Subject: Manure cleaning robot for dairy barns

Hello,

We supply barn equipment to dairy farmers and to the builders of new barns. They ask us for a battery-driven robot that pushes manure along the alleys and through slatted floors, by day and night, among the cows. Please design one for us. We expect to sell 300 a year.

It should clear at least 1.3 m in one pass, push with 700 N, and move at 5 to 8 m/min so that cows can step aside. It has to clean right up to walls and kerbs, and its outer edges must give way when they catch a post or a leg. It must turn round in an alley 2.5 m wide and stay under 650 mm high. Farmers lift it between buildings with a loader, so keep it below 400 kg.

The floors are worn concrete, wet with slurry, with dips and with ramps of up to 2.5 degrees. The robot must not tip when its front runs out over an open drop. Cows will kick it and tread on it, and it lives in ammonia and splashing slurry.

One charge should last 11 hours at a mean draw of 130 W. It docks nose-first at the wall charger that we already sell: 24 V nominal, up to 29.4 V and 25 A. The charger's socket takes a round contact of 24 mm, 45 mm deep, centred 439 mm above the floor. The return contact lies straight above it in the same socket, at 462 mm. The socket's mouth stands 350 mm out from the wall. A side knock of 2 kN on the robot's contact must do no damage.

Anyone must be able to stop the robot with one button, whatever its software does, and to push it away when it is dead. Farmers change the scraping edges and batteries themselves, with ordinary tools.

Kind regards

# The design

**What the floor and the cows ask**

The blade pushes 700 N, and I allow 70 N for the drag of its rubber edges. On tyres of 130 mm radius, two driven wheels each need 770 × 0.13 / 2 = 50 N m. Grip is the harder question. I estimate 2,570 N on the driven wheels, which asks for a friction of 770 / 2,570 = 0.30. I assume 0.4 on wet concrete.

The other cases are a front that hangs over a drop, a hoof on the blade or wheel, and 2 kN on the charging contact.

**Where the wheels go**

Two driven wheels stand under the middle of the body, with a castor behind. The open wing tips then swing at 1.09 m from the centre of the axle, a circle of 2.18 m. An axle 450 mm further back would swing them at 1.46 m, too much for a 2.5 m alley.

One driven and steered rear wheel is the other choice. It would need 770 × 0.13 = 100 N m from a single gearbox, 770 / 0.4 = 1,930 N on a single tyre, and a second motor just to steer.

**A blade that follows the floor**

A blade fixed to the chassis would lift off in a dip or take weight from the wheels on a rise. So a link swings on a pin near the axle, a yoke rolls in the link, and the blade tilts on the yoke. All three are passive, on polymer bushes.

The two cross pins lie 45 and 52 mm high, level with the push at 46 mm. With the rear pin at axle height, the link would slope by 78 in 391 mm. Then 770 × 78 / 391 = 154 N would press the blade down and lift the wheels.

The link's tail carries three ballast plates, which take weight off the strips and lay it on the wheels.

**Edges that yield**

A rigid blade cleans to the wall only until its corner catches. I use a plate 1,290 mm wide with a curved wing at each end. The load of manure holds an open wing against two posts. A spring gives it 195 N × 48 mm = 9.4 N m and its strip drags with 2 N m, so 29 N from outside at the tip, 400 mm out, starts to fold an empty wing. It folds by 60 degrees. An inductive sensor reads a cam on the hub, for following walls.

Natural rubber strips do the scraping. They hang in slots with 13 mm of adjustment. The wing's rubbing rib stands 16 mm outside its strip, and would keep the strip that far from a wall. So the strip has a lip, 24 mm high, that reaches under the wing's wall and ends flush with the rib.

**Drive and hub**

Each wheel has a bought 24 V, 150 W hypoid gearmotor, 375:1, rated for 80 N m. At 3,000 rpm the wheel turns at 8 rpm, or 6.5 m/min. The motor gives about 0.06 × 375 × 0.6 = 13.5 N m per ampere, so full push takes 3.7 A.

The wheel does not hang on the gearbox. A 25 mm stainless shaft runs in two 6205 bearings in a turned housing on the side plate, so a kick goes into the chassis. Weight and traction on a tyre combine to 1.34 kN, so the outer bearing carries 1.34 × 89.5 / 48 = 2.5 kN, well inside its static rating of 7.8 kN. At the 120 N m peak, the key's flank in the shaft sees 9,600 N / (3.3 × 55) = 53 MPa. The gearmotor rides on the shaft, and an arm with a rubber bush takes only its torque.

**Staying upright over a drop**

The centre of mass lies an estimated 26 mm behind the axle. At 342 kg that is 342 × 9.81 × 0.026 = 87 N m, or about 225 N left on the castor. It costs 71 kg of steel on and under the rear deck.

**Materials and processes at 300 a year**

- The chassis is S235, laser-cut, bent, welded and galvanised. This needs jigs, but no press tools. Windows lighten the side plates.
- The weldments of blade, wings, link and yoke are 304 stainless, because floor and manure would rub zinc away.
- The body is rotationally moulded HDPE with 6 mm walls. An injection mould of this size does not suit 300 a year. The process wants generous radii and scatters in size, so the body floats on steel sleeves, with 8 mm of travel at the rear. A 40 K change moves it 675 × 0.00015 × 40 = 4 mm there.
- The blade's cover is thermoformed HDPE over a steel spine, which is meant to carry a hoof.
- Shafts, pins and housings are turned. The blade's strip is die-cut, the wings' strips are extruded with their lips.

**Docking without hurting the body**

The 24 mm pin sits in an acetal block on a steel carrier between the side plates. The block passes the nose in a foam ring, so a knock bypasses the plastic. With 2 kN at the tip, the pin's 20 mm spigot sees 136 N m, about 175 MPa. A bent 6 mm rod above it is the return contact. A diode keeps the pin dead away from the dock.

**Power, stop and cables**

Two sealed 12 V, 100 Ah lead batteries hold 2,400 Wh, and 11 hours at 130 W use 60% of that. The control boards sit in a sealed box right under the lid, with every lead plugged in from outside. Power leads are on the left, brakes and signals on the right.

The stop button drops a relay that feeds the contactor, the brakes and the gate drivers, so it needs no software. Each motor's brake has a hand release for pushing a dead robot. The wing cables run inside the blade's beam and pass the roll shaft with a free loop.

**Building and servicing it**

1. The welded chassis takes the castor, deck ballast, link and yoke.
2. The hubs, built on the bench, are bolted on. Gearmotors slide onto the shafts, then the wheels and the link's ballast follow.
3. Switchgear, trays and the closed control box go in, and the body is lowered over them.
4. The contact carrier goes in through the hatch, then the batteries, then nose cap and lid.
5. The finished blade is pinned on last.

One screw and one pin release the blade, once its sensor cables are unplugged. Batteries lift out through the lid, and four lifting ears are reached the same way.

**Check against the brief**

- Clearing 1.3 m: met, 1.47 m between the lips of the wing strips.
- Right up to walls and kerbs: met as drawn, since the strip's lip and the rubbing rib touch the wall together. The lip's wear along walls is to be tested.
- Push of 700 N: met in torque, 50 of 80 N m. Grip on slurry is to be tested.
- Speed: met, 6.5 m/min.
- Yielding edges: met by calculation for a push from outside, 29 N at the tip of an empty wing to start, rising as the wing folds. Not shown for a loaded wing, which the manure holds open: that force has to be worked out. Missed for a post struck head-on by the tip: that presses the wing against its stops, and the rise in motor current has to stop the robot. Each tip needs a soft contact edge that, without software, cuts the motors for every move but straight back, and that yields further than the robot takes to stop; its section, its circuit and the robot's stopping distance have to be worked out, and whether manure trips it is to be tested.
- Turning in 2.5 m: met, 2.18 m.
- Height: met, 554 mm at the hinge.
- Mass below 400 kg: about 342 kg as modelled, over my own budget of 300 kg. The ballast is the reason. The 30 kg that the open drop still needs make it about 372 kg, close enough to the limit that the first robot must be weighed.
- Slatted floors: not shown. The castor's tread is only 45 mm wide, so the width of the slots must be asked of the buyer.
- Dips and ramps: the blade can fall 14 mm into a dip, but tilts back by only 1.5 degrees, so it lies flat down to 391 × tan 1.5° = 10 mm. In a deeper one it stands on its wing tips and leaves a streak. At the foot of a ramp, the blade must rise 21 mm at its tilt pin and can rise 34, but blade and wings bridge the corner by a few millimetres. At the crest it should fall 21 mm and can fall only 14, so it briefly hangs. Both leave a streak: missed there. The link must be free to fall 3.2 degrees, 391 × tan 3.2° = 22 mm, though the blade then hangs lower over a drop. There it also tilts 3 degrees forward, so the wing tips, 325 mm ahead of the tilt pin, already come down 391 × sin 2° + 325 × sin 5° = 42 mm, and would then come down 57 mm. Their steel stands only 25 mm over the floor, so over a drop it hangs below the edge even as modelled. The crest itself asks for only 3.2 − 2.5 = 0.7 degrees of tilt back, but a level dip of 22 mm asks for 3.2. The blade can tilt back by only 1.5 degrees, so a wider tilt has to be worked out along with the link's fall. How the wings' steel can ride back up over the edge has to be worked out. Backing out is then to be tested, and so is the crest with worn strips, which use up the spare millimetre; whether the streak at the foot is acceptable is a question for the buyer. Pushing fully uphill needs a grip of 0.36, to be tested.
- Open drop: met by calculation for an empty blade, missed for a loaded one. About 17 kg of manure on the hanging blade uses up the margin. To be tested. It needs 30 kg more ballast, 350 mm behind the axle: 30 × 9.81 × 0.35 = 103 N m more than doubles the margin, and brings the mass to 372 kg. On the deck's plates that would be another 92 mm of steel, and only 15 mm are free below the latch's rest, so the place for it has to be worked out.
- Eleven hours: met at 130 W. At unbroken full push the motors alone draw 178 W, and brakes and contactor another 26 W, which gives 7 hours from the same 60% of the charge.
- Charger: met as drawn, with a 24 mm pin at 439 mm, 68 mm long for a socket 45 mm deep, and the return contact's tip at 462 mm. Open wing tips reach 228 mm ahead of the pin, and the docked pin stops 305 mm from the wall. Tyres that sink or wear lower both contacts, so the buyer must tell how much height the socket forgives.
- Knock of 2 kN: not shown for the pin. Its 175 MPa lie less than a tenth under the 190 MPa at which 304 bar yields, and leave out the notch at the collar, so it needs a stronger steel or a thicker spigot. Block and carrier are to be tested. Missed for the return contact, whose 6 mm rod bends at under 100 N. It needs a sprung foot that lets it swing aside and back. How far it may swing and still find the charger's socket has to be worked out; its contact at 25 A is then to be tested.
- Stop by one button: met.
- Pushing a dead robot: to be tested. The brakes can be released under the lid, but the wheels then turn the motors through 375:1. The force this takes has to be worked out first; if it is too much for one person, the hubs need a coupling that frees the wheels.
- Changing edges and batteries: met with ordinary tools.
- Kicks, hooves, slurry and ammonia: to be tested. The body is a splash hood, open below, so the seals and boots matter. The loads of a kick and a hoof on lid, cover and spine have to be worked out before that. Ammonia can crack the brass of the sockets and inserts, so these must become stainless.

The model below still lacks seven things: the contact edges on the wing tips, the link's deeper fall with the wider tilt, the wings' way back over an edge, the 30 kg of ballast for the open drop, the stronger charging pin, the sprung foot of the return contact, and the stainless sockets and inserts. I won't release it without them.

design.py (build123d, millimetres) builds the pieces and their assembly, and ends with product, the parts list, where each made piece names the folder of its shop programs. Its other words: bodies: what moves as one, the first standing still; joins: how the copies of a body hold; joints: a tree, each at 0 in the pose drawn; stops: copies that meet at the end of a range; loops: pins that close a linkage; couples: gears, screws, belts and cables; rolls: how it runs on the floor; springs: their two ends; cables: drawn only; order: each copy with the way it comes from, and how far; show: about six seconds of the product at work; along: threaded on before the wire is fixed; yearly: how many are made in a year; spec: the ratings, loads, sizes and flows of such a product; drives: what moves each axis; unit: two parts of one bought reducer or screw. Part 1 of 4:

FILE: design.py
import functools
from math import cos, radians, sin, tan

from build123d import *

# The robot drives toward -x. The origin lies on the floor under the middle of the wheel axle.
# Pieces of the hull, chassis and blade share that origin; "out" is a distance from the centre plane.

LEFT, RIGHT = SIDES = -1, 1
PX, NX, PY, NY, UP, DOWN = (1, 0, 0), (-1, 0, 0), (0, 1, 0), (0, -1, 0), (0, 0, 1), (0, 0, -1)
EDGE_BREAK, SKIN_BREAK = 0.3, 0.2  # brushed onto the cut edges that a hand meets, on plates and weights and on lid and cap


def sind(a):
    return sin(radians(a))


def cosd(a):
    return cos(radians(a))


def tand(a):
    return tan(radians(a))


def polar(r, a, about=(0, 0)):
    return about[0] + r * cosd(a), about[1] + r * sind(a)


def grid(dx, dy, about=(0, 0)):
    return [(about[0] + i * dx / 2, about[1] + j * dy / 2) for i in (-1, 1) for j in (-1, 1)]


# Wheels
AXLE_Z, WHEEL_OUT, TYRE_W, TYRE_BLOCKS = 130, 292, 85, 56
RIM_D, RIM_W, RIM_T, RIM_BORE = 122, 72, 2, 50
DISC_D, DISC_T = 76, 6
HUB_BOLTS = [polar(16, a) for a in (70, 250)]
HUB_DOWELS, DOWEL, DOWEL_SOCKET = [polar(17, a) for a in (160, 340)], (8, 16), (8.1, 5)  # they carry the torque
RIM_SCREWS = [polar(31, a) for a in (25, 115, 205, 295)]

# Body: one rotational moulding
WALL, MOULD_PLAY, PANEL_PLAY = 6, 5, 8  # room for the moulding's scatter and growth with heat, on each side and at the rear
SLEEVE_D, SLEEVE_HOLE = 10, 12  # the walls slide on sleeves, which take the clamp of the bolts (6 N m, with thread locker) off the plastic
BODY_Y, SKIRT_Z, BELT_Z, SHOULDER_R = 320, 46, 467, 80
TOP_Z = BELT_Z + SHOULDER_R
PARTING_Z, PARTING = BELT_Z + 2, (1.6, 0.6)  # width and height of the seam round the belt
NOSE_X, NOSE_LEAN = -410, 14
TAIL_X, TAIL_R, TAIL_CORNER = 490, 680, 140  # follows the lid's rear edge
RIB_OUT, RIB_Z, RIB_X, RIB_EDGE, RIB_SLOPE, RIB_ROOT = 15, 100, -418, 14, 30, 9
RECESS_Y, RECESS_LOW, RECESS_TOP, RECESS_END = 275, 146, 452, 58
RECESS_SLANT, RECESS_DRAFT, RECESS_CORNER, RECESS_EDGE, FLARE_R = 26, 18, 30, 14, 180
SCOOP_Z, SCOOP_TOP, SCOOP_X, SCOOP_Y, SCOOP_EDGE = 302, 432, -392, 190, 10
SCOOP_WALL, SCOOP_SEAM = ((SCOOP_X, -BODY_Y - 20), (SCOOP_X - 15, -SCOOP_Y - 25)), 35  # ends of its rear wall, and the seam's distance from the inner one
RAIL_X, RAIL_Z, RAIL_Y, RAIL_H, RAIL_NOSE = (-370, -72), 367, 300, 34, 22
RAIL_EDGE, RAIL_ROOT = 12, 5  # round enough for the powder to lie evenly
ARCH_R, ARCH_EDGE = 141, 12
WELL_Y, WELL_LIP = 286, 3
SIDE_BOLT_X, SIDE_BOLT_Z = -224.5, 368
SIDE_BOLTS = grid(155, 60, (SIDE_BOLT_X, SIDE_BOLT_Z))
PANEL_X, PANEL_Z = 450, (300, 445)  # flat at the rear for the switches
REAR_BOLTS = [(s * 110, 325) for s in SIDES]
PANEL_HOLE, STOP_AT, LATCH_AT, START_AT, SOUNDER_AT = 22.5, (65, 395), (0, 415), (120, 410), (120, 366)
PANEL_SPOTS = [STOP_AT, LATCH_AT, START_AT, SOUNDER_AT]
# 22 cm2 of vents let the batteries' gas out; what rises above them leaves through the gutter's open ends and the hinge.
VENT_D, VENT_X, VENT_COUNT, VENT_PITCH = 16, 466, 11, 24  # they open downward, from the overhang above the switches
ISOLATOR_AT, ISOLATOR_HOLE, ISOLATOR_PITCH = (-65, 390), 50, 66
HATCH_X, HATCH_IN = -400, 110  # opening under the lid
MOUTH_X, MOUTH_Y, MOUTH_IN = -390, 274, 22  # opening underneath
GUARD_Y, GUARD_Z, GUARD_T = 118, (118, 200), 5
GUARD_BOLTS = [(s * 70, 150) for s in SIDES]
SHAFT_WAY, WAY_TOP, WAY_R = 68, 191, 8  # for the roll shaft's swing, with a wing cable on each side
BODY_WAY, BODY_WAY_Z = 80, 157  # width of the same way in the body, and the centre of its round top

# Nose cap, lid and charging contacts
SKIN_T, SEAM_X, SEAM_GAP = 2, -343, 8
CAP_Y, CAP_FLARE_X, CAP_END, CAP_SCREW_Y, CAP_SCREW_ANGLE = 240, -385, 6, 210, 13
CAP_CREASE = CAP_Y + 6  # its rear corners are creased like the lid, but only outside the body's flat top
INSERT_D = 6
LID_Z, LID_Y, LID_CREASE, LID_BEVEL, LID_END, LID_CORNER = TOP_Z + 3, 256, 228, 8, 414, 72
HINGE_Z, HINGE_Y, HINGE_D = LID_Z + 0.5, 226, 6
LEAF_T, LEAF_W, LEAF_Y = 1.5, 25, 205  # the fixed leaf is trimmed to the hatch
GASKET_IN, GASKET_W, GASKET_T = 94, 12, 4.5
BLOCK_X, BLOCK_D = -516, 78
PIN_Z, PIN_D, PIN_LONG, PIN_COLLAR = 439, 24, 68, (30, 8)
PIN_SPIGOT, PIN_M, PIN_STUD, LUG_THREAD, SPANNER_HOLE = (20, 42), 16, 84, 10, (4, 4)
ROD_Z, ROD_D, ROD_STRAIGHT, ROD_TIP, ROD_DROOP, ROD_BEND_R = 468, 6, 120, 34, 10, 15
ROD_THREAD, ROD_NUT = 114, 18

# The contact block stands on a carrier between the side plates, and passes the nose in a foam ring: no blow on the pin goes into the body
BLOCK_BACK, BLOCK_SCREWS, BLOCK_THREAD, BLOCK_WAY, BLOCK_SEAL = -450, grid(40, 40, (0, PIN_Z)), 26, BLOCK_D + 6, (10, 4)
SEAT_T, SEAT_R, SEAT_W, SEAT_Z, SEAT_HOLES = 8, 10, 108, (398, 492), ((24, PIN_Z), (18, ROD_Z))
CARRIER_TUBE, CARRIER_T, CARRIER_BOLTS, CARRIER_EDGE, CARRIER_VENT = (50, 30, 4), 6, [(-363, 333), (-363, 403)], 15, (38, 18)
CARRIER_AT = (BLOCK_BACK + CARRIER_TUBE[0] / 2, SEAT_Z[0] - CARRIER_TUBE[1] / 2)

# Under the lid: gutter, struts, ribs, gas spring and latch
GUTTER_XS, GUTTER_Y, GUTTER_Z = (-372, -352, -324, -300), 207, 527
STRUT_T, STRUT_BOLTS, STRUT_WASHER, SET_TRAVEL = 4, [(-298, 358), (-298, 395)], (23, 8.4, 4), 5
LID_RIB_T, LID_RIB_W, LID_RIB_H, LID_RIB_XS, LID_RIB_Y = 3, 19, 30, (-285, 313), 186
LID_OPEN, GAS_FOOT, GAS_HEAD, GAS_EYE_IN = 82, (-280, 470), (-73, 531), 13.1
HOOK_T, HOOK_STEM, HOOK_FOOT, HOOK_H = 3, 14, 43, 10  # the claw finds a flat foot 10 to either side, wherever in its play the panel stands
CAM_T, CLAW_R, CLAW_W, CLAW_DRAW = 4, 28, 13, 5
CAM_X = LID_RIB_XS[1] + (HOOK_STEM + HOOK_FOOT - CAM_T) / 2
REST_X, REST_ZS, REST_W, REST_T, REST_BOLTS = 378, (305, 376, 437), 50, 6, [(s * 13, 323) for s in SIDES]

# Chassis: a welded, galvanised tub, kept light ahead of the axle
PLATE, PLATE_R, TUB_Y, FLOOR_Z, FRONT_X, FRONT_Z, STEP_X, DECK_Z = 10, 15, 190, 56, -380, 215, 240, 160
PAN_T, PAN_R = 6, 9
SIDE_OUT, FLOOR_TOP, DECK_TOP = TUB_Y + PLATE, FLOOR_Z + PAN_T, DECK_Z + PLATE
SIDE_END, SIDE_TOP, BACK_X, BACK_Y, BACK_Z = 415, 420, PANEL_X - WALL - PANEL_PLAY, 140, 342
SIDE_WINDOWS, SIDE_WINDOW_R = [((-350, -180), (88, 226)), ((-274, -146), (270, 390)), ((-95, 80), (210, 380))], 25
LIFTING_HOLE, LIFTING_EAR, LIFTING_XS, LIFTING_Z = 28, 60, (-225, 225), 450  # for four 1 t shackles, through the open lid; the ears stand above brackets and batteries
BRACKET_T, BRACKET_R, BRACKET_W, BRACKET_H, BRACKET_DEEP = 8, 10, 210, 100, RECESS_Y - WALL - MOULD_PLAY - SIDE_OUT
TRAY_XS, TRAY_Z, TRAY_T, TRAY_R, TRAY_X, TRAY_LIP, TRAY_FLANGE = (-180, 166), 214, 5, 6, 92, 34, 50
TRAY_SHIM = 1  # on each side, picked to suit the welded tub
TRAY_Y = TUB_Y - TRAY_SHIM
TRAY_BOLT_X, TRAY_BOLT_Z, TIE_Y, STRAP = 55, 33, 171, (30, 370, 5)
BATTERY, POST_X, POST_Y, POST_H = (172, 330, 215), 55, 125, 14
TIE_LONG, TIE_SLEEVE = 250, (12, 8.1, BATTERY[2] - 0.2)
PAD, PAD_Z = (20, 200, 4), 22  # pads and sleeves take up the scatter of the battery's case
BATTERY_TOP = TRAY_Z + TRAY_T + BATTERY[2]
# Ballast on and under the rear deck keeps the robot on its castor while the blade hangs over a drop.
# The low ballast rides on the link's tail: it takes half the blade's weight off the strips, and lays it on the wheels.
BALLAST, BALLAST_BOLT, BALLAST_X, BALLAST_COUNT, LOW_BALLAST_X, LOW_BALLAST_COUNT = (120, 350, 20), (35, 162), 350, 6, 155, 3
WEIGHT, WEIGHT_X, WEIGHT_THREAD = (170, 100, 120), 335, 31
CASTOR_X, CASTOR_TRAIL, CASTOR_D, CASTOR_HOLES = 350, 40, 125, grid(105, 80)
READER, READER_HOLES, SPACER_T = (100, 160, 22), grid(76, 136), 10

# Wheel hubs and gearmotors
SHAFT_D, SHAFT_END, SEAL_D, HEAD_OUT, KEY_OUT, KEY = 25, 70, 35, 275, 123, (8, 7, 63)  # DIN 6885 key
BEARING_D, BEARING_W, BEARING_OUTS, SEAL_OUT, SEAL_W = 52, 15, (195, 243), 262, 10  # 6205
CLIP_OUT, CLIP_D, CLIP_T = BEARING_OUTS[1] + BEARING_W, 55, 2  # DIN 472, 52 x 2
HOUSING_D, HOUSING_BORE, PILOT_D, PILOT_OUT, FLANGE_D, FLANGE_T = 66, 44, 62, 191, 100, 10
HOUSING_BOLTS, GEARBOX_BOLTS = [polar(42, a) for a in (0, 90, 180, 270)], grid(100, 100)
GEARBOX_IN, GEARBOX_OUT, GEARBOX_SIZE, GEARBOX_TOP, RATIO, MOTOR_X, MOTOR_OUT = 73, 177, 124, 105, 375, 16, 125
MOTOR_D, MOTOR_H, BRAKE_H, ENCODER_H = 80, 150, 38, 22
END_WASHER = (36, 10.5, 5)
# The gearmotor rides on the wheel shaft; an arm with a rubber bush takes only its torque to the side plate.
TORQUE_X, TORQUE_T, TORQUE_BUSH = -150, 8, (30, 10, 16)

# Gimbal
# A link swings on the pitch pin, a yoke rolls in the link, and the blade tilts on the yoke's pin: it lies flat whatever the tyres sink or wear.
# Both pins lie level with the push on the blade. Higher ones would dig the blade in and lift the wheels.
PITCH_X, PITCH_Z, TILT_X, TILT_Z, ROLL_Z = -95, 45, -486, 52, 140
PITCH_RANGE, TILT_RANGE, ROLL_RANGE = (-2, 5), (-3, 1.5), 5
PITCH_BUSH, ROLL_BUSH, WING_BUSH = (20, 23, 21, 30, 1.5), (35, 39, 26, 47, 2), (20, 23, 21, 30, 1.5)  # bore, seat, length, flange, its thickness
PLAY, END_PLAY, CUT_PLAY = 0.06, 0.2, 0.3
GIMBAL_X, GIMBAL_W, GIMBAL_H, ARM_T = (-344, -240), 70, 60, 15
GIMBAL_Y = GIMBAL_W / 2 + ARM_T
TUBE_D, TUBE_LONG, EYE_R = 32, 140, 21
LUG_Y, LUG_XS, LUG_TOP, WINDOW_X = TUBE_LONG / 2 + PITCH_BUSH[4] + 1, (-190, -64), 86, (-170, -72)
LUG_OUT = LUG_Y + PLATE
PITCH_PIN_LONG, FLAG_T, FLAG_REACH, FLAG_SPIGOT = 2 * LUG_OUT + 2, 5, 26, 12
ROLL_D, ROLL_FRONT, ROLL_FLATS, ROLL_COLLAR = 35, -490, 22, (40, 10)
ROLL_SHOULDER, BAR_X = GIMBAL_X[0] - ROLL_BUSH[4] - END_PLAY, GIMBAL_X[1] + ROLL_BUSH[4] + END_PLAY
BAR, BAR_HUB, BUFFER, BUFFER_X = (20, 110, 24), 52, (30, 30), -312
BALANCE_XS, BALANCE_Z, BALANCE_SLOT = (-165, -80), 105, ((-135, 70), 48)  # the balance plate's seat on the arms, and its slot for the reader's cable
BALANCE_SCREWS, BALANCE_THREAD = grid(54, GIMBAL_W + ARM_T, (sum(BALANCE_XS) / 2, 0)), 17

# Blade
BLADE_Z, BLADE_T, BLADE_R, BLADE_FRONT, BLADE_BACK, BLADE_END, EDGE_Z = 110, 6, 9, -554, -430, 645, 22
UNDER_Z = BLADE_Z - BLADE_T
PIVOT_X, PIVOT_Y, PIVOT_SINK = -450, 555, 18
RETURN, RETURN_TIP, RETURN_BOLT, RETURN_CLAMP = 129, 21.5, 100, 48  # the end walls' bearing from the pivots and distances along them
RETURN_LONG = (BLADE_FRONT + BLADE_T - PIVOT_X - BLADE_T / 2 * sind(RETURN)) / cosd(RETURN)
FLANGE_Y = PIVOT_Y - RETURN_LONG * sind(RETURN) + BLADE_T / 2 * cosd(RETURN)
STRIP_T, STRIP_H, STRIP_BOLT_Z, STRIP_DROP, STRIP_SLOT, CLAMP_Z = 10, 80, 46, 13, 10, (24, 68)
CLAMP_T, CLAMP_R = 8, 12
# A rubber foot under each pivot closes the scraping edge between the blade's strip and the wing's.
FOOT, FOOT_STUD, PIVOT_HEAD, PIVOT_LUG_Z, PIVOT_EYE, PIVOT_TANG = (40, 20), 16, 36, 36, 37, 42
STRIP_BOLTS = range(-400, 401, 100)
BEAM, BEAM_X, BEAM_Y, LEAD_HOLE, LEAD_Y = (60, 30, 3), -498, 410, 16, 115
BEAM_Z, BEAM_BACK, BEAM_LOW = UNDER_Z - BEAM[1] / 2, BEAM_X + BEAM[0] / 2, UNDER_Z - BEAM[1]
CHEEK_BACK, CHEEK_TOP, CHEEK_TOE = -432, 156, -524
COVER_T, COVER_FRONT, COVER_BACK, COVER_FRONT_Y, COVER_SWEEP = 3, -541, -437, 238, 38
COVER_TOP, COVER_CROWN, COVER_FALL, COVER_LEAN, COVER_END_LEAN, COVER_EDGE = (-510, 238), 1300, 14, 13, 8, 17
COVER_DRAFT = 15  # the rear wall and its screws clear the nose with the blade risen, rolled and tilted to its stops
COVER_NOTCH, NOTCH_UP, COVER_PLAY, SPINE_X, SPINE_T = 92, 20, 0.2, -499, 4
SPINE_WINDOW, SPINE_PITCH, SPINE_WINDOW_Z = (88, 64), 116, 158
TAB_YS, TAB_T, TAB_W, TAB_H, TAB_FOOT, TAB_SCREW, CLINCH_D = (-240, -140, 140, 240), 3, 24, 38, 28, 26, 8.7
SENSOR_BOLTS = [(PIVOT_X, 443), (PIVOT_X, 474)]
SENSOR_Z, SENSOR_GAP, SENSOR_LONG, SENSOR_LEG_Y, SENSOR_T = 74, 1, 60, 502, 5

# Wings, with the left pivot as origin
WING_R, WING_BEARING, WING_ARC, WING_W, WING_FOLD, WING_TOP, WING_LOW = 500, 138.5, 47, 36, 60, 93, 25
WING_CENTRE, WING_ROOT = polar(WING_R, WING_BEARING), WING_BEARING + 180
WING_RIB_Z, WING_RIB_W = 50, 10
WING_BOLTS, WING_CLAMP_ARC = (-16.5, -5.5, 5.5, 16.5), 41  # degrees about the middle of the strip
HUB_D, HUB_Z = 40, (PIVOT_LUG_Z + BLADE_T + WING_BUSH[4], UNDER_Z - WING_BUSH[4] - 0.5)
WING_CAM_R, WING_CAM_AT = 28, polar(3, 90 - WING_FOLD)  # the sensor's gap opens evenly from 1 to 4 as the wing folds
POST_D, POST_BEARING, POST_RS, POST_LONG = 14, 287, (42, 74), 47
LEVER_R, LEVER_BEARING, SPRING_Z, ANCHOR = 60, 45, 41, (-456, 165)
TAIL_AT = polar(LEVER_R, LEVER_BEARING)
# 2.7 N/mm: 195 N and 9.4 N m on the open wing, whose strip drags with 2; 355 N and 19.5 N m on the folded one, which the push holds in with 16.
SPRING_D, SPRING_WIRE, SPRING_COILS, SPRING_FREE = 34, 4.5, 52, 288  # free length inside the hooks

# Electrics
# The control box is closed on the bench. It stands right under the lid, and every lead is plugged in from outside.
SHELF_X, SHELF_Y, SHELF_ARM, SHELF_T = 74, 60, 38, 5
SHELF_END, SHELF_TRAVEL = SIDE_OUT + 10, 6  # slots take up the scatter of the welded tub
SHELF_SCREWS = [(s * x, s * (TUB_Y + PLATE / 2)) for s in SIDES for x in (46, 64)]
BOX, BOX_X, BOX_WALL, BOX_LID, MOUNT = (160, 240, 75), -4, 4, 15, (20, 25)
BOX_Z, BOX_MOUNTS, BOX_SCREWS = SIDE_TOP + SHELF_T + MOUNT[1], grid(110, 90), grid(142, 222)
BOARD, BOARD_CORNER, BOARD_Y, BOARD_Z, BOARD_HOLES = (124, 104, 1.6), 3, 58, 14, [*grid(112, 92), (0, 0)]
PLUG_H, SIGNAL_PITCH, POWER_PITCH, POWER_LEAD = 20, 3.5, 7.62, 2.2
SOCKET_DEEP, SOCKET_NOSE, LEAD_PLUG_LONG = 12, (3, 11), 35
SIGNAL_SOCKETS = {name: (12 * k - 54, (45, 63)[k % 2]) for k, name in enumerate(
    ("right wing", "left wing", "aerial", "reader", "right brake", "left brake", "right encoder", "left encoder", "stop", "panel"))}
POWER_SOCKETS = {"left motor": (-47, 52), "supply": (-7, 52), "right motor": (33, 52)}
SMALL_SOCKETS = {"logic": (-27, 64), "coil": (13, 64), "resistor": (53, 64)}
CONTROLLER_PLUGS = {  # poles, x, y on the board
    "right wing": (4, -52, 34), "right brake": (2, -6, 34), "right encoder": (4, 18, 34), "stop": (4, 42, 34),
    "left wing": (4, -42, 17), "reader": (4, -18, 17), "left brake": (2, 6, 17), "left encoder": (4, 30, 17), "panel": (5, 50, 17),
    "logic": (2, -38, -44), "left link": (5, -14, -44), "right link": (5, 14, -44), "coil": (4, 38, -44)}
DRIVER_LINKS = {"left link": (5, -14, 44), "right link": (5, 14, 44), "resistor": (2, 46, 45)}
DRIVER_PLUGS = {"left motor": (2, -35, -30), "supply": (2, 0, -22), "right motor": (2, 35, -30)}
RADIO_AT = (16, -4)
FUSES, FUSE_PITCH, FUSE_STUD = [(303, 400), (303, 366), (303, 332)], 64, (15, 28)
DIODE_AT, DIODE_PITCH, DIODE_STUD = (-318, 296), 64, (12, 30)
CONTACTOR_AT, CONTACTOR_PITCH, CONTACTOR_STUD = (380, 372), 64, (12, 60)
AERIAL_AT = (320, 325)
RESISTOR, RESISTOR_AT, RESISTOR_PITCH, RESISTOR_TAB, RESISTOR_OHMS = (215, 40, 20), (280, 288), 200, 2, 8.2


# Modelling helpers

def at(point, z_dir=UP, x_dir=None):
    return Plane(point, x_dir=x_dir, z_dir=z_dir).location


def outline(*corners):
    """A closed outline through (x, y) or (x, y, corner radius)."""
    with BuildSketch(mode=Mode.PRIVATE) as sketch:
        Polygon(*[c[:2] for c in corners], align=None)
        for x, y, r in (c for c in corners if len(c) == 3):
            fillet(sketch.vertices().sort_by_distance((x, y, 0))[0], r)
    face = sketch.sketch.face()
    return Sketch([face if face.normal_at().Z > 0 else -face])


def bent(points, t, r):
    """The section of a strip t thick that lies to the left of the points, with bends of inside radius r."""
    p = [Vector(*q) for q in points]
    left = [Vector(UP).cross(b - a).normalized() for a, b in zip(p, p[1:])]
    xy = lambda v: (v.X, v.Y)
    near, far = [xy(p[0])], [xy(p[0] + left[0] * t)]
    for q, a, b in zip(p[1:-1], left, left[1:]):
        inner, turns_left = q + (a + b) * (t / (1 + a.dot(b))), a.cross(b).Z > 0
        near.append((q.X, q.Y, r + t * turns_left))
        far.append((inner.X, inner.Y, r + t * (not turns_left)))
    return outline(*near, xy(p[-1]), xy(p[-1] + left[-1] * t), *far[::-1])


def turned(*profile):
    """Adds a body of revolution about z through the points (diameter, z)."""
    revolve(Plane.XZ * outline(*[(d / 2, *rest) for d, *rest in profile]), Axis.Z)


def rod(d, point, way, long, mode=Mode.ADD):
    with Locations(at(point, way)):
        Cylinder(d / 2, long, align=(Align.CENTER, Align.CENTER, Align.MIN), mode=mode)


def slab(x, y, z, r=0, mode=Mode.ADD):
    """A block between the limits x, y and z, with upright edges of radius r."""
    corners = [(x[0], y[0]), (x[1], y[0]), (x[1], y[1]), (x[0], y[1])]
    extrude(Pos(0, 0, z[0]) * outline(*[(*c, r) if r else c for c in corners]), z[1] - z[0], mode=mode)


def about(size):
    return -size / 2, size / 2


def holes(d, points, way, depth):
    with Locations(*[at(p, way) for p in points]):
        Cylinder(d / 2, depth, align=(Align.CENTER, Align.CENTER, Align.MIN), mode=Mode.SUBTRACT)


def slots(d, travel, points, way, depth, along=UP):
    """Slots about the points."""
    for point in points:
        with BuildSketch(Plane(point, x_dir=along, z_dir=way), mode=Mode.PRIVATE) as slot:
            SlotCenterToCenter(travel, d)
        extrude(slot.sketch, depth, mode=Mode.SUBTRACT)


def level(spots, z):
    return [(x, y, z) for x, y in spots]


PITCH = {3: 0.5, 4: 0.7, 5: 0.8, 6: 1, 8: 1.25, 10: 1.5, 12: 1.75, 16: 2}
CORE = {3: 2.5, 4: 3.3, 5: 4.2, 6: 5, 8: 6.8, 10: 8.5, 12: 10.2, 16: 14}
CLEAR = {3: 3.4, 4: 4.5, 5: 5.5, 6: 6.6, 8: 9, 10: 11}
TAP_RUN_OUT = 2  # pitches of drilled hole under a blind thread


def blind_threads(m, points, way, depth):
    holes(m, points, way, depth)
    holes(CORE[m], points, way, depth + TAP_RUN_OUT * PITCH[m])


def creases(part, where=lambda p: True):
    """The edges of a solid at which two faces meet at an angle."""
    faces = {}
    for face in part.faces():
        for edge in face.edges():
            faces.setdefault(edge, []).append(face)
    return [e for e, f in faces.items() if len(f) == 2 and where(e @ 0.5) and f[0].normal_at(e @ 0.5).dot(f[1].normal_at(e @ 0.5)) < 0.995]


def break_edges(part, t, size, form=chamfer):
    """Breaks the cut edges along both faces of a sheet t thick; size 0 leaves them as the laser does."""
    if size:
        form([e for e in creases(part) if abs(e.length - t) > 0.05], size)


def both_sides(part):
    return [part, part.mirror(Plane.XZ)]


def sector(r0, r1, a0, a1, centre=(0, 0)):
    with BuildSketch(mode=Mode.PRIVATE) as ring:
        with BuildLine():
            for r in (r0, r1):
                CenterArc(centre, r, a0, a1 - a0)
            for a in (a0, a1):
                Line(polar(r0, a, centre), polar(r1, a, centre))
        make_face()
    return ring.sketch


# Body

NOSE_OUT, NOSE_IN = (-cosd(NOSE_LEAN), 0, -sind(NOSE_LEAN)), (cosd(NOSE_LEAN), 0, sind(NOSE_LEAN))
CAP_SCREW_OUT, CAP_SCREW_IN = (-cosd(CAP_SCREW_ANGLE), 0, sind(CAP_SCREW_ANGLE)), (cosd(CAP_SCREW_ANGLE), 0, -sind(CAP_SCREW_ANGLE))


def nose_x(z, out=0):
    """Where the leaning front of the body lies at height z, or a skin that stands `out` from it."""
    return NOSE_X - (SHOULDER_R + out) / cosd(NOSE_LEAN) + (BELT_Z - z) * tand(NOSE_LEAN)


def on_nose(spots, out=0):
    return [tuple(Vector(nose_x(z), y, z) + Vector(NOSE_OUT) * out) for y, z in spots]


def cap_screws(out=0):
    return [tuple(Vector(NOSE_X, s * CAP_SCREW_Y, BELT_Z) + Vector(CAP_SCREW_OUT) * (SHOULDER_R + out)) for s in SIDES]


def on_panel(spots, x=PANEL_X):
    return [(x, y, z) for y, z in spots]


ISOLATOR_SCREWS = [(ISOLATOR_AT[0], ISOLATOR_AT[1] + s * ISOLATOR_PITCH / 2) for s in SIDES]
BLOCK_WAY_AT, BLOCK_WAY_DEEP = (NOSE_X - SHOULDER_R - 3, 0, PIN_Z), 28
VENT_IN, VENT_DEEP = (-sind(RECESS_DRAFT), 0, cosd(RECESS_DRAFT)), 16
VENTS = [(VENT_X, (k - (VENT_COUNT - 1) / 2) * VENT_PITCH, PANEL_Z[1] + (VENT_X - PANEL_X) * tand(RECESS_DRAFT)) for k in range(VENT_COUNT)]


def shaft_way(low, top):
    """The outline of a way for the roll shaft between two heights."""
    return outline(*[(s * SHAFT_WAY / 2, z, WAY_R) for s, z in ((-1, low), (1, low), (1, top), (-1, top))])


def body_plan(grow, front, front_r=0, half_width=None):
    """The body seen from above, grown all round, and cut square at x = front."""
    with BuildSketch(mode=Mode.PRIVATE) as plan:
        with Locations(Location((TAIL_X - TAIL_R, 0), 180)):
            Circle(TAIL_R + grow)
        with Locations((front, 0)):
            Rectangle(3 * TAIL_R, 2 * (half_width or BODY_Y + grow), align=(Align.MIN, Align.CENTER), mode=Mode.INTERSECT)
        fillet(plan.vertices().filter_by(lambda v: v.X > 0), TAIL_CORNER + grow)
        if front_r:
            fillet(plan.vertices().group_by(Axis.X)[0], front_r)
    return plan.sketch


def recess_outline(grow):
    low, top = RECESS_LOW - grow, RECESS_TOP + grow
    back = lambda z: RECESS_END + grow / cosd(RECESS_SLANT) - (RECESS_TOP - z) * tand(RECESS_SLANT)
    with BuildSketch(mode=Mode.PRIVATE) as recess:
        Polygon((-600, low), (back(low), low), (back(top), top), (-600, top), align=None)
        with Locations((0, AXLE_Z)):
            Circle(FLARE_R - grow, mode=Mode.SUBTRACT)
        fillet(recess.vertices().filter_by(lambda v: v.X > -500), RECESS_CORNER + grow)
    return recess.sketch


def arch_outline(r):
    with BuildSketch(mode=Mode.PRIVATE) as arch:
        SlotCenterToCenter(2 * AXLE_Z, 2 * r, rotation=90)
    return arch.sketch


def side_recess(w):
    with BuildPart(mode=Mode.PRIVATE) as recess:
        loft([Plane.XZ.offset(y) * recess_outline(w / cosd(RECESS_DRAFT) + (y - BODY_Y) * tand(RECESS_DRAFT)) for y in (RECESS_Y - w, BODY_Y + 20)], ruled=True)
        fillet([e for e in recess.faces().sort_by(Axis.Y)[-1].edges() if e.center().X > -590], 10 + w)
    return recess.part


def corner_scoop(w):
    front, side = NOSE_X - 120, SCOOP_WALL[0][1]
    with BuildPart(mode=Mode.PRIVATE) as scoop:
        with BuildSketch(Plane.XY.offset(SCOOP_Z - w)):
            Polygon((front, 10 - SCOOP_Y), (front, side), *SCOOP_WALL, align=None)
            if w:
                offset(amount=w, kind=Kind.INTERSECTION)
        extrude(amount=SCOOP_TOP - SCOOP_Z + 2 * w)
        fillet(scoop.edges().filter_by(Axis.Z).sort_by_distance((0, 0, SCOOP_Z))[0], 40 + w)
        fillet(creases(scoop.part, lambda p: p.X > front + 5 and p.Y > side + 5), 10 + w)
    return scoop.part


def rub_rail(w):
    (x0, x1), root = RAIL_X, 20 - RECESS_Y
    with BuildPart(mode=Mode.PRIVATE) as rail:
        with BuildSketch(Plane.XY.offset(RAIL_Z - RAIL_H / 2 + w)):
            Polygon((x0, root), (x0, 10 - RAIL_Y), (x0 + RAIL_NOSE, -RAIL_Y), (x1 - RAIL_NOSE, -RAIL_Y), (x1, 10 - RAIL_Y), (x1, root), align=None)
            if w:
                offset(amount=-w, kind=Kind.INTERSECTION)
        extrude(amount=RAIL_H - 2 * w, dir=UP)
        fillet(creases(rail.part, lambda p: p.Y < root - 8), RAIL_EDGE - w)
    return rail.part


def wheel_well(w):
    with BuildPart(mode=Mode.PRIVATE) as well:
        extrude(Plane.XZ.offset(WELL_Y - w) * arch_outline(ARCH_R + w), 80)
        fillet(well.faces().sort_by(Axis.Y)[-1].edges(), 6 + w)
    return well.part


def switch_panel(w):
    out = 60
    rise, grow = out * tand(RECESS_DRAFT), w * tand(45 - RECESS_DRAFT / 2)
    x, z0, z1 = PANEL_X - w, PANEL_Z[0] - grow, PANEL_Z[1] + grow
    with BuildPart(mode=Mode.PRIVATE) as panel:
        extrude(Plane.XZ * outline((x, z0, 10 + w), (x + out, z0 - rise), (x + out, z1 + rise), (x, z1, 10 + w)), BODY_Y + 20, both=True)
    return panel.part


def parting_seam():
    """A bead round the belt, which stops short of the nose cap."""
    wide, high = PARTING
    with BuildPart(mode=Mode.PRIVATE) as seam:
        with BuildSketch(Plane.XY.offset(PARTING_Z - wide / 2)):
            add(body_plan(high, NOSE_X - SHOULDER_R - high, SHOULDER_R + high))
            add(body_plan(-2, NOSE_X - SHOULDER_R + 2, SHOULDER_R - 2), mode=Mode.SUBTRACT)
            with Locations((NOSE_X - SHOULDER_R, 0)):
                Rectangle(20, 2 * CAP_Y + 4, mode=Mode.SUBTRACT)
        extrude(amount=wide)
    return seam.part


def scoop_seam():
    """An upright bead, where the mould's insert for the scoop is joined."""
    (wide, high), (outer, inner) = PARTING, (Vector(*p, SCOOP_Z + SCOOP_EDGE + 2) for p in SCOOP_WALL)
    along = (outer - inner).normalized()
    with BuildPart(mode=Mode.PRIVATE) as seam:
        with BuildSketch(Plane(inner + along * SCOOP_SEAM, x_dir=along)):
            Rectangle(wide, 2 * high)
        extrude(amount=SCOOP_TOP - SCOOP_Z - 2 * SCOOP_EDGE - 4)
    return seam.part


@functools.cache
def hull(w):
    """The body as a solid: its outside for w = 0."""
    above_rib = lambda p: p.Z > RIB_Z
    with BuildPart(mode=Mode.PRIVATE) as rib:
        rise = 2 * RIB_OUT * tand(RIB_SLOPE)
        extrude(Pos(0, 0, SKIRT_Z + w) * body_plan(RIB_OUT - w, RIB_X + w, SHOULDER_R - w), RIB_Z + rise - SKIRT_Z - w - w * tand(45 - RIB_SLOPE / 2))
        top = rib.faces().sort_by(Axis.Z)[-1]
        chamfer(top.edges(), 2 * RIB_OUT, rise, reference=top)
        fillet(creases(rib.part, lambda p: p.Z < RIB_Z + 1), RIB_EDGE - w)
    with BuildPart(mode=Mode.PRIVATE) as body:
        extrude(Pos(0, 0, RIB_Z - 16) * body_plan(-w, NOSE_X - 150), TOP_Z - w - RIB_Z + 16)
        split(bisect_by=Plane((nose_x(BELT_Z, -w), 0, BELT_Z), z_dir=NOSE_IN))
        fillet(creases(body.part, above_rib), SHOULDER_R - w)
        add([*both_sides(side_recess(w)), switch_panel(w)], mode=Mode.SUBTRACT)
        fillet(creases(body.part, above_rib), RECESS_EDGE - w)
        add(both_sides(corner_scoop(w)), mode=Mode.SUBTRACT)
        fillet(creases(body.part, above_rib), SCOOP_EDGE - w)
        add(both_sides(rub_rail(w)))
        fillet(creases(body.part, above_rib), RAIL_ROOT + w)
        add(rib.part)
        fillet(creases(body.part), RIB_ROOT + w)
        add(both_sides(wheel_well(w)), mode=Mode.SUBTRACT)
        fillet(creases(body.part), ARCH_EDGE - w)
        if not w:
            add([parting_seam(), *both_sides(scoop_seam())])
    return body.part


def hatch_outline():
    return body_plan(-HATCH_IN, HATCH_X, 20)


def mouth_outline():
    return body_plan(-MOUTH_IN, MOUTH_X, 50, MOUTH_Y)


def make_body():
    """The roll shaft's way is open below, so the body lifts off with the blade in place."""
    with BuildPart(mode=Mode.PRIVATE) as openings:
        extrude(Pos(0, 0, TOP_Z - WALL - 2) * hatch_outline(), WALL + 4)
        extrude(Pos(0, 0, SKIRT_Z - 2) * mouth_outline(), WALL + 4)
        for s in SIDES:
            extrude(Pos(0, s * (WELL_Y - 6), 0) * (Plane.XZ * arch_outline(ARCH_R - WELL_LIP)), 10, both=True)
            for x, z in SIDE_BOLTS:
                rod(SLEEVE_HOLE, (x, s * (RECESS_Y + 1), z), (0, -s, 0), WALL + 2)
        for d, spots in ((SLEEVE_HOLE, REAR_BOLTS), (PANEL_HOLE, PANEL_SPOTS), (ISOLATOR_HOLE, [ISOLATOR_AT]), (CLEAR[5], ISOLATOR_SCREWS)):
            for p in on_panel(spots, PANEL_X + 1):
                rod(d, p, NX, WALL + 2)
        slab((MOUTH_X - 45, MOUTH_X + 2), about(BODY_WAY), (0, BODY_WAY_Z))
        rod(BODY_WAY, (MOUTH_X + 2, 0, BODY_WAY_Z), NX, 47)
        rod(BLOCK_WAY, BLOCK_WAY_AT, PX, BLOCK_WAY_DEEP)
        for p in VENTS:
            rod(VENT_D, Vector(p) - Vector(VENT_IN), VENT_IN, VENT_DEEP + 1)
        for p in on_nose(GUARD_BOLTS, 1):
            rod(CLEAR[6], p, NOSE_IN, WALL + 2)
        for p in cap_screws(1):
            rod(INSERT_D, p, CAP_SCREW_IN, WALL + 2)
    with BuildPart() as body:
        add(hull(0))
        add(hull(WALL), mode=Mode.SUBTRACT)
        add(openings.part, mode=Mode.SUBTRACT)
    return body.part


def make_shaft_guard():
    """Lies on the leaning front and bridges the roll shaft's way; its y runs up the slope from the shaft."""
    low, top, way = ((z - ROLL_Z) / cosd(NOSE_LEAN) for z in (*GUARD_Z, WAY_TOP))
    with BuildPart() as guard:
        with BuildSketch():
            add(outline((-GUARD_Y, low, 6), (GUARD_Y, low, 6), (GUARD_Y, top, 10), (-GUARD_Y, top, 10)))
            add(shaft_way(2 * low, way), mode=Mode.SUBTRACT)
        extrude(amount=GUARD_T)
        holes(CLEAR[6], [(y, (z - ROLL_Z) / cosd(NOSE_LEAN), 0) for y, z in GUARD_BOLTS], UP, GUARD_T)
    return guard.part


def creased_skin(crease, z, plan):
    """A skin at height z that falls away outside its two creases."""
    edge = polar(40, -LID_BEVEL, (crease, z))
    extrude(Plane.YZ * bent([(-edge[0], edge[1]), (-crease, z), (crease, z), edge], SKIN_T, 3), TAIL_X, both=True)
    extrude(Pos(0, 0, z) * plan, 10, both=True, mode=Mode.INTERSECT)


def make_nose_cap(edge=SKIN_BREAK):
    r, rear, centre = SHOULDER_R, SEAM_X - SEAM_GAP / 2, (NOSE_X, BELT_Z)
    with BuildPart() as cap:
        half = [(NOSE_X, CAP_Y), (CAP_FLARE_X, CAP_Y, 40), (rear, LID_Y, 2)]
        creased_skin(CAP_CREASE, TOP_Z, outline(*half, *[(c[0], -c[1], *c[2:]) for c in half[::-1]]))
        extrude(Plane.XZ * sector(r, r + SKIN_T, 90, 180 + CAP_END, centre), CAP_Y, both=True)
        break_edges(cap.part, SKIN_T, edge, fillet)
        holes(BLOCK_WAY, [(BLOCK_X, 0, PIN_Z)], PX, 40)
        holes(CLEAR[5], cap_screws(SKIN_T + 1), CAP_SCREW_IN, SKIN_T + 2)
    return cap.part


def lid_plan():
    with BuildSketch(mode=Mode.PRIVATE) as plan:
        with Locations(Location((TAIL_X - TAIL_R, 0), 180)):
            Circle(LID_END - TAIL_X + TAIL_R)
        with Locations((SEAM_X + SEAM_GAP / 2, 0)):
            Rectangle(3 * TAIL_R, 2 * LID_Y, align=(Align.MIN, Align.CENTER), mode=Mode.INTERSECT)
        fillet(plan.vertices().filter_by(lambda v: v.X > 0), LID_CORNER)
        fillet(plan.vertices().group_by(Axis.X)[0], 3)
    return plan.sketch


def make_lid(edge=SKIN_BREAK):
    with BuildPart() as lid:
        creased_skin(LID_CREASE, LID_Z, lid_plan())
        break_edges(lid.part, SKIN_T, edge, fillet)
    return lid.part


def make_lid_gasket():
    front = SEAM_X + LEAF_W + 2
    with BuildPart() as gasket:
        with BuildSketch():
            add(body_plan(-GASKET_IN, front))
            add(body_plan(-GASKET_IN - GASKET_W, front + GASKET_W), mode=Mode.SUBTRACT)
        extrude(amount=GASKET_T)
    return gasket.part


GUTTER_FLANGES = (TOP_Z - LEAF_T - SKIN_T, TOP_Z - SKIN_T)  # their undersides, front and rear
LID_RIB_X, LID_RIB_LONG = sum(LID_RIB_XS) / 2, LID_RIB_XS[1] - LID_RIB_XS[0]
LID_RIB_HOLES = [(s * (GAS_HEAD[0] - LID_RIB_X), 0, GAS_HEAD[1] - LID_Z) for s in SIDES]


def make_hinge_gutter():
    """Carries the hinge and the gasket's front run, and leads what drips through the hinge out past the side plates."""
    (x0, x1, x2, x3), (front, rear) = GUTTER_XS, GUTTER_FLANGES
    with BuildPart() as gutter:
        extrude(Plane.XZ * bent([(x0, front), (x1, front), (x1, GUTTER_Z), (x2, GUTTER_Z), (x2, rear), (x3, rear)], SKIN_T, 2.5), GUTTER_Y, both=True)
    return gutter.part


def make_hinge_strut():
    """Cradles the gutter, and takes the loads of the hinge and the gas spring to a side plate. Its notches slide onto two bolts from the front."""
    (x0, x1, x2, x3), (front, rear), (x, z), (bolt_x, bolt_z) = GUTTER_XS, GUTTER_FLANGES, GAS_FOOT, STRUT_BOLTS[0]
    cradle = [(x0, front), (x1 - 0.5, front, 3), (x1 - 0.5, GUTTER_Z), (x2 + 0.5, GUTTER_Z), (x2 + 0.5, rear, 3), (x3 - 4, rear)]
    leg = [(x + 18, z + 12, 14), (bolt_x + 8, STRUT_BOLTS[1][1] + 18, 10), (bolt_x + 8, bolt_z - 20, 4), (bolt_x - 28, bolt_z - 20, 8), (x - 50, z, 20)]
    with BuildPart() as strut:
        with BuildSketch(Plane.XZ):
            add(outline(*cradle, (x3 - 4, z + 35, 10), *leg, (x0, GUTTER_Z - 4, 8)))
            with Locations(*[(x + 10, z) for x, z in STRUT_BOLTS]):
                SlotCenterToCenter(20, 8 + SET_TRAVEL, mode=Mode.SUBTRACT)
        extrude(amount=-STRUT_T)
        holes(8.4, on_side([GAS_FOOT]), PY, STRUT_T)
    return strut.part


def lid_angle(long):
    """An angle along x that hangs down from z = 0, with its flange toward +y."""
    extrude(Plane.YZ * bent([(LID_RIB_W, 0), (0, 0), (0, -LID_RIB_H)], LID_RIB_T, 4), long / 2, both=True)


def make_lid_rib():
    """Both sides are drilled alike; the gas spring's stud sits in the right one."""
    with BuildPart() as rib:
        lid_angle(LID_RIB_LONG)
        holes(8.4, LID_RIB_HOLES, PY, LID_RIB_T)
    return rib.part


def make_cross_rib():
    with BuildPart() as rib:
        lid_angle(2 * LID_RIB_Y)
    return rib.part


def make_lid_hook():
    """Hangs from the cross rib; its origin lies level with the latch's axis, and the claw closes over its foot."""
    top, low = LID_Z - 8 - LATCH_AT[1], CLAW_R - HOOK_H
    with BuildPart() as hook:
        extrude(outline((0, top), (0, low, 5), (HOOK_FOOT, low, 2), (HOOK_FOOT, CLAW_R, 2), (HOOK_STEM, CLAW_R, 2), (HOOK_STEM, top, 3)), HOOK_T / 2, both=True)
    return hook.part


def make_latch_cam():
    """A claw: its ramp draws the hook down, and ends in a dwell about the axis, on which the lid's pull can't turn it."""
    r, tip, dwell, root = CLAW_R + 0.05, 50, (80, 112), 140
    with BuildPart() as cam:
        with BuildSketch():
            with BuildLine():
                ThreePointArc(polar(r + CLAW_DRAW, tip), polar(r + CLAW_DRAW / 3, (tip + dwell[0]) / 2), polar(r, dwell[0]))
                CenterArc((0, 0), r, dwell[0], dwell[1] - dwell[0])
                Polyline(polar(r, dwell[1]), (0, 0), polar(11, 200), polar(r + CLAW_W, root))
                ThreePointArc(polar(r + CLAW_W, root), polar(r + CLAW_W, 90), polar(r + CLAW_DRAW + 4, tip))
                Line(polar(r + CLAW_DRAW + 4, tip), polar(r + CLAW_DRAW, tip))
            make_face()
            fillet(vertices().sort_by_distance((*polar(r, dwell[1]), 0))[0], 3)
            Circle(12)
            Rectangle(8.2, 8.2, mode=Mode.SUBTRACT)
        extrude(amount=CAM_T)
    return cam.part


def make_latch_rest():
    """Carries the inner end of the latch from the deck, in a level slot; its upright slots set how far the gasket is squeezed."""
    x, (low, step, top) = BACK_X - PLATE, REST_ZS
    with BuildPart() as rest:
        extrude(Plane.XZ * bent([(x, low), (x, step), (REST_X, step), (REST_X, top)], REST_T, 9), REST_W / 2, both=True)
        slots(CLEAR[8], SET_TRAVEL, on_panel(REST_BOLTS, x), NX, REST_T)
        with BuildSketch(Plane.YZ.offset(REST_X)), Locations(LATCH_AT):
            SlotCenterToCenter(SET_TRAVEL, 16.5)
        extrude(amount=-REST_T, mode=Mode.SUBTRACT)
    return rest.part


BLOCK_LONG, BLOCK_CHAMFER = BLOCK_BACK - BLOCK_X, 1


def make_contact_block():
    with BuildPart() as block:
        rod(BLOCK_D, (BLOCK_X, 0, PIN_Z), PX, BLOCK_LONG)
        chamfer(block.edges().filter_by(GeomType.CIRCLE).sort_by(Axis.X)[0], BLOCK_CHAMFER)
        holes(PIN_M, [(BLOCK_X, 0, PIN_Z)], PX, BLOCK_LONG)
        holes(PIN_SPIGOT[0], [(BLOCK_X, 0, PIN_Z)], PX, PIN_SPIGOT[1] + 1)
        holes(CLEAR[ROD_D], [(BLOCK_X, 0, ROD_Z)], PX, BLOCK_LONG)
        blind_threads(8, on_panel(BLOCK_SCREWS, BLOCK_BACK), NX, BLOCK_THREAD)
    return block.part

def make_block_seal():
    """Stretched over the block, where that passes the nose's wall."""
    wide, t = BLOCK_SEAL
    low = PIN_Z - BLOCK_D
    with BuildPart() as seal:
        with BuildSketch(Plane.XZ):
            for w, mode in ((0.5, Mode.ADD), (0.5 + wide, Mode.SUBTRACT)):
                add(outline((nose_x(low, -w), low), (NOSE_X, low), (NOSE_X, TOP_Z - w), (nose_x(TOP_Z - w, -w), TOP_Z - w, SHOULDER_R - w - 0.1)), mode=mode)
        extrude(amount=BLOCK_D, both=True)
        rod(BLOCK_D + 2 * t, (BLOCK_X, 0, PIN_Z), PX, BLOCK_LONG, Mode.INTERSECT)
        holes(BLOCK_D - 2, [(BLOCK_X, 0, PIN_Z)], PX, BLOCK_LONG)
    return seal.part


CARRIER_Y = TRAY_Y - CARRIER_T


def make_block_seat():
    """A channel that stands on the carrier's tube. The pin's stud and the rod's nut pass it 3 or more clear."""
    y, back, (low, top) = SEAT_W / 2, BLOCK_BACK + CARRIER_TUBE[0], SEAT_Z
    with BuildPart() as seat:
        extrude(Pos(0, 0, low) * bent([(back, y), (BLOCK_BACK, y), (BLOCK_BACK, -y), (back, -y)], SEAT_T, SEAT_R), top - low)
        holes(CLEAR[8], on_panel(BLOCK_SCREWS, BLOCK_BACK), PX, SEAT_T)
        for d, z in SEAT_HOLES:
            holes(d, [(BLOCK_BACK, 0, z)], PX, SEAT_T)
    return seat.part


def box_section(w, h, t, long):
    """A hollow section along y."""
    with BuildSketch(Plane.XZ, mode=Mode.PRIVATE) as section:
        RectangleRounded(w, h, 2 * t)
        RectangleRounded(w - 2 * t, h - 2 * t, t, mode=Mode.SUBTRACT)
    extrude(section.sketch, long / 2, both=True)


def make_carrier_tube():
    with BuildPart() as tube:
        box_section(*CARRIER_TUBE, 2 * CARRIER_Y)
    return tube.part


def make_carrier_plate():
    """Closes the tube, but for a slot that lets the zinc run through."""
    (x, low), (_, top) = CARRIER_BOLTS
    e, land = CARRIER_EDGE, 5
    front, (z0, z1) = BLOCK_BACK - land, (CARRIER_AT[1] + z for z in about(CARRIER_TUBE[1] + 2 * land))
    with BuildPart() as plate:
        with BuildSketch(Plane.XZ):
            add(outline((front, z0, 12), (x - e, low - e, 12), (x + e, low - e, 10), (x + e, top + e, 10), (x - e, top + e, 30), (front, z1, 12)))
            with Locations(CARRIER_AT):
                SlotOverall(*CARRIER_VENT, mode=Mode.SUBTRACT)
        extrude(amount=-CARRIER_T)
        holes(CLEAR[10], on_side(CARRIER_BOLTS), PY, CARRIER_T)
    return plate.part


PIN_RELIEF = (PIN_M - 3, -PIN_SPIGOT[1] - 4)
PIN_NOSE = [(PIN_D - 8, PIN_LONG), (PIN_D, PIN_LONG - 7), (PIN_D, PIN_COLLAR[1] + 1), (PIN_D + 2, PIN_COLLAR[1]), (PIN_COLLAR[0] - 1, PIN_COLLAR[1]), (PIN_COLLAR[0], PIN_COLLAR[1] - 0.5)]
PIN_TAIL = [(PIN_COLLAR[0], 0), (PIN_SPIGOT[0] - PLAY, 0), (PIN_SPIGOT[0] - PLAY, 0.5 - PIN_SPIGOT[1]), (PIN_SPIGOT[0] - 1, -PIN_SPIGOT[1]),
            (PIN_RELIEF[0], -PIN_SPIGOT[1]), PIN_RELIEF, (PIN_M, PIN_RELIEF[1]), (PIN_M, 1.5 - PIN_STUD), (PIN_M - 3, -PIN_STUD)]
SPANNER_AT = (PIN_COLLAR[0] / 2, 0, PIN_COLLAR[1] / 2)


def make_charging_pin():
    """A hook spanner tightens it."""
    with BuildPart() as pin:
        turned((0, PIN_LONG), *PIN_NOSE, *PIN_TAIL, (0, -PIN_STUD))
        blind_threads(6, [(0, 0, -PIN_STUD)], UP, LUG_THREAD)
        holes(SPANNER_HOLE[0], [SPANNER_AT], NX, SPANNER_HOLE[1])
    return pin.part


def make_contact_rod():
    """Starts at its threaded end inside the body, and runs toward -x."""
    with BuildPart() as contact:
        with BuildLine(Plane.XZ):
            stem = Line((0, 0), (-ROD_STRAIGHT, 0))
            knee = JernArc((-ROD_STRAIGHT, 0), (-1, 0), ROD_BEND_R, ROD_DROOP)
            end = polar(ROD_BEND_R, 90 + ROD_DROOP, (-ROD_STRAIGHT, -ROD_BEND_R))
            Line(end, polar(ROD_TIP, 180 + ROD_DROOP, end))
        with BuildSketch(Plane.YZ):
            Circle(ROD_D / 2)
        sweep()
    return contact.part


# Chassis

def on_side(spots, y=0):
    return [(x, y, z) for x, z in spots]


def round_axle(spots):
    return [(x, AXLE_Z + z) for x, z in spots]


BALLAST_HOLES = grid(2 * BALLAST_BOLT[0], 2 * BALLAST_BOLT[1])
BALLAST_BOLTS, LOW_BALLAST_BOLTS = ([(middle + x, y) for x, y in BALLAST_HOLES] for middle in (BALLAST_X, LOW_BALLAST_X))
TRAY_BOLTS = [(x + s * TRAY_BOLT_X, TRAY_Z + TRAY_BOLT_Z) for x in TRAY_XS for s in SIDES]
FUSE_SCREWS = [(x + s * FUSE_PITCH / 2, z) for x, z in FUSES for s in SIDES]
CONTACTOR_SCREWS = [(CONTACTOR_AT[0], CONTACTOR_AT[1] + s * CONTACTOR_PITCH / 2) for s in SIDES]
CASTOR_BOLTS = [(CASTOR_X + x, y) for x, y in CASTOR_HOLES]
MOUNT_HOLES = [(BOX_X + x, y) for x, y in BOX_MOUNTS]
DIODE_SCREWS = [(DIODE_AT[0] + s * DIODE_PITCH / 2, DIODE_AT[1]) for s in SIDES]
RESISTOR_SCREWS = [(RESISTOR_AT[0] + s * RESISTOR_PITCH / 2, RESISTOR_AT[1]) for s in SIDES]
WEIGHT_THREADS = [(BALLAST_X + s * BALLAST_BOLT[0] - WEIGHT_X, 0, 0) for s in SIDES]
BUFFER_SPOTS = [(BUFFER_X, s * (GIMBAL_Y - ARM_T / 2)) for s in SIDES]
SHELF_THREADS, SHELF_THREAD = [(x, PLATE / 2, SIDE_TOP) for x, _ in SHELF_SCREWS], 13
BRACKET_BOLTS = [(x - SIDE_BOLT_X, -BRACKET_DEEP, z - SIDE_BOLT_Z) for x, z in SIDE_BOLTS]
TIE_HOLES = [(0, s * TIE_Y) for s in SIDES]


def swung(x, over, angle):
    """The height at x of a line that lies so far over the pitch axis, with the link pitched by the angle."""
    return PITCH_Z + over / cosd(angle) + (PITCH_X - x) * tand(angle)


def make_pan():
    """The top of the slot in the front wall stops the roll shaft. Link and lugs reach down through the window, which also drains the tub."""
    low, top = (swung(FRONT_X, ROLL_Z - PITCH_Z + s * ROLL_D / 2, angle) for s, angle in zip(SIDES, PITCH_RANGE))
    with BuildPart() as pan:
        extrude(Plane.XZ * bent([(FRONT_X, FRONT_Z), (FRONT_X, FLOOR_Z), (STEP_X, FLOOR_Z), (STEP_X, DECK_Z)], PAN_T, PAN_R), TUB_Y, both=True)
        extrude(Plane.YZ.offset(FRONT_X) * shaft_way(round(low) - 5, top), PAN_T, mode=Mode.SUBTRACT)
        slab(WINDOW_X, about(2 * LUG_OUT + 3), (FLOOR_Z, FLOOR_TOP), 1, Mode.SUBTRACT)
        holes(8, level(BUFFER_SPOTS, FLOOR_Z), UP, PAN_T)
        holes(6, level(READER_HOLES, FLOOR_Z), UP, PAN_T)
        holes(12, [(0, 0, FLOOR_Z)], UP, PAN_T)
    return pan.part


def make_deck():
    with BuildPart() as deck:
        extrude(Plane.XZ * bent([(STEP_X - PAN_T, DECK_Z), (BACK_X, DECK_Z), (BACK_X, BACK_Z)], PLATE, PLATE_R), BACK_Y, both=True)
        slab((STEP_X - PAN_T, SIDE_END - PLATE), about(2 * TUB_Y), (DECK_Z, DECK_TOP))
        holes(10, level(CASTOR_BOLTS, DECK_Z), UP, PLATE)
        holes(CLEAR[10], level(BALLAST_BOLTS, DECK_Z), UP, PLATE)
        holes(8, on_panel(REAR_BOLTS + REST_BOLTS, BACK_X), NX, PLATE)
    return deck.part


def make_side_plate(edge=EDGE_BREAK):
    """Both sides are cut alike; the holes for switchgear and resistor serve on the left, the aerial's on the right."""
    r, ear = PAN_R + PAN_T, LIFTING_EAR / 2
    with BuildPart() as side:
        with BuildSketch(Plane.XZ):
            add(outline((FRONT_X, FLOOR_Z, r), (STEP_X, FLOOR_Z, r), (STEP_X, DECK_Z, 6), (SIDE_END, DECK_Z, 10), (SIDE_END, SIDE_TOP, 20), (FRONT_X, SIDE_TOP, 10)))
            with Locations(*[(x, LIFTING_Z - ear) for x in LIFTING_XS]):
                SlotCenterToCenter(LIFTING_EAR, LIFTING_EAR, rotation=90)
            fillet(vertices().filter_by(lambda v: abs(v.Y - SIDE_TOP) < 0.01 and abs(v.X) < LIFTING_XS[1] + LIFTING_EAR), 10)
            for (x0, x1), (z0, z1) in SIDE_WINDOWS:
                with Locations(((x0 + x1) / 2, (z0 + z1) / 2)):
                    RectangleRounded(x1 - x0, z1 - z0, SIDE_WINDOW_R, mode=Mode.SUBTRACT)
        extrude(amount=-PLATE)
        break_edges(side.part, PLATE, edge)
        holes(PILOT_D + 0.3, [(0, 0, AXLE_Z)], PY, PLATE)
        holes(8, on_side(round_axle(HOUSING_BOLTS) + TRAY_BOLTS + STRUT_BOLTS), PY, PLATE)
        holes(10, on_side([(TORQUE_X, AXLE_Z), *CARRIER_BOLTS]), PY, PLATE)
        holes(5, on_side(FUSE_SCREWS + CONTACTOR_SCREWS + DIODE_SCREWS + RESISTOR_SCREWS), PY, PLATE)
        holes(LIFTING_HOLE, [(x, 0, LIFTING_Z) for x in LIFTING_XS], PY, PLATE)
        blind_threads(6, SHELF_THREADS, DOWN, SHELF_THREAD)
        holes(12.5, on_side([AERIAL_AT]), PY, PLATE)
    return side.part


def make_body_bracket():
    x = BRACKET_W / 2
    with BuildPart() as bracket:
        extrude(bent([(-x, 0), (-x, -BRACKET_DEEP), (x, -BRACKET_DEEP), (x, 0)], BRACKET_T, BRACKET_R), BRACKET_H / 2 - 5, both=True)
        holes(8, BRACKET_BOLTS, PY, BRACKET_T)
    return bracket.part


def pin_holes(x, z):
    """A lug's hole for the through pin, cut with play, and the thread for the screw in the pin's flag."""
    holes(PITCH_BUSH[0] + CUT_PLAY, [(x, 0, z)], PY, PLATE)
    holes(8, [(x - FLAG_REACH, 0, z)], PY, PLATE)


def make_gimbal_lug():
    (x0, x1), front, rear, low = LUG_XS, WINDOW_X[0] + 0.5, WINDOW_X[1] - 0.5, PITCH_Z - EYE_R
    with BuildPart() as lug:
        extrude(Plane.XZ * outline((x0, FLOOR_TOP), (front, FLOOR_TOP), (front, FLOOR_Z), (PITCH_X - FLAG_REACH - 12, low, 15), (rear, low, 15), (rear, FLOOR_TOP),
                                   (x1, FLOOR_TOP), (x1, LUG_TOP, 8), (x0, LUG_TOP, 8)), -PLATE)
        pin_holes(PITCH_X, PITCH_Z)
    return lug.part


def make_torque_arm():
    """Its origin lies on the axle, against the gearbox. It stands 5 off the side plate and 6 over the floor, clear of the bead between them."""
    half = GEARBOX_SIZE / 2
    arm = [(-half, half, 12), (-half, 40, 10), (TORQUE_X, 25), (TORQUE_X, -25), (-half, -40, 10), (-half, -half, 12)]
    with BuildPart() as torque_arm:
        with BuildSketch():
            add(outline(*arm, (half, -half, 12), (half, half, 12)))
            with Locations((TORQUE_X, 0)):
                Circle(25)
                Circle(TORQUE_BUSH[0] / 2, mode=Mode.SUBTRACT)
            Circle(HOUSING_BORE / 2, mode=Mode.SUBTRACT)
        extrude(amount=TORQUE_T)
        with Locations(*level(GEARBOX_BOLTS, TORQUE_T)):
            CounterSinkHole(CLEAR[8] / 2, PIVOT_SINK / 2, TORQUE_T, 90)
    return torque_arm.part


def make_box_shelf():
    """Lies across both side plates; each arm passes a motor on its free side."""
    half = [(SHELF_X, -SHELF_Y, 8), (SHELF_X, SHELF_END, 5), (SHELF_X - SHELF_ARM, SHELF_END, 5), (SHELF_X - SHELF_ARM, SHELF_Y, 15)]
    with BuildPart() as shelf:
        extrude(outline(*half, *[(-x, -y, r) for x, y, r in half]), SHELF_T)
        slots(CLEAR[6], SHELF_TRAVEL, level(SHELF_SCREWS, 0), UP, SHELF_T, PY)
        holes(6, level(MOUNT_HOLES, 0), UP, SHELF_T)
    return shelf.part
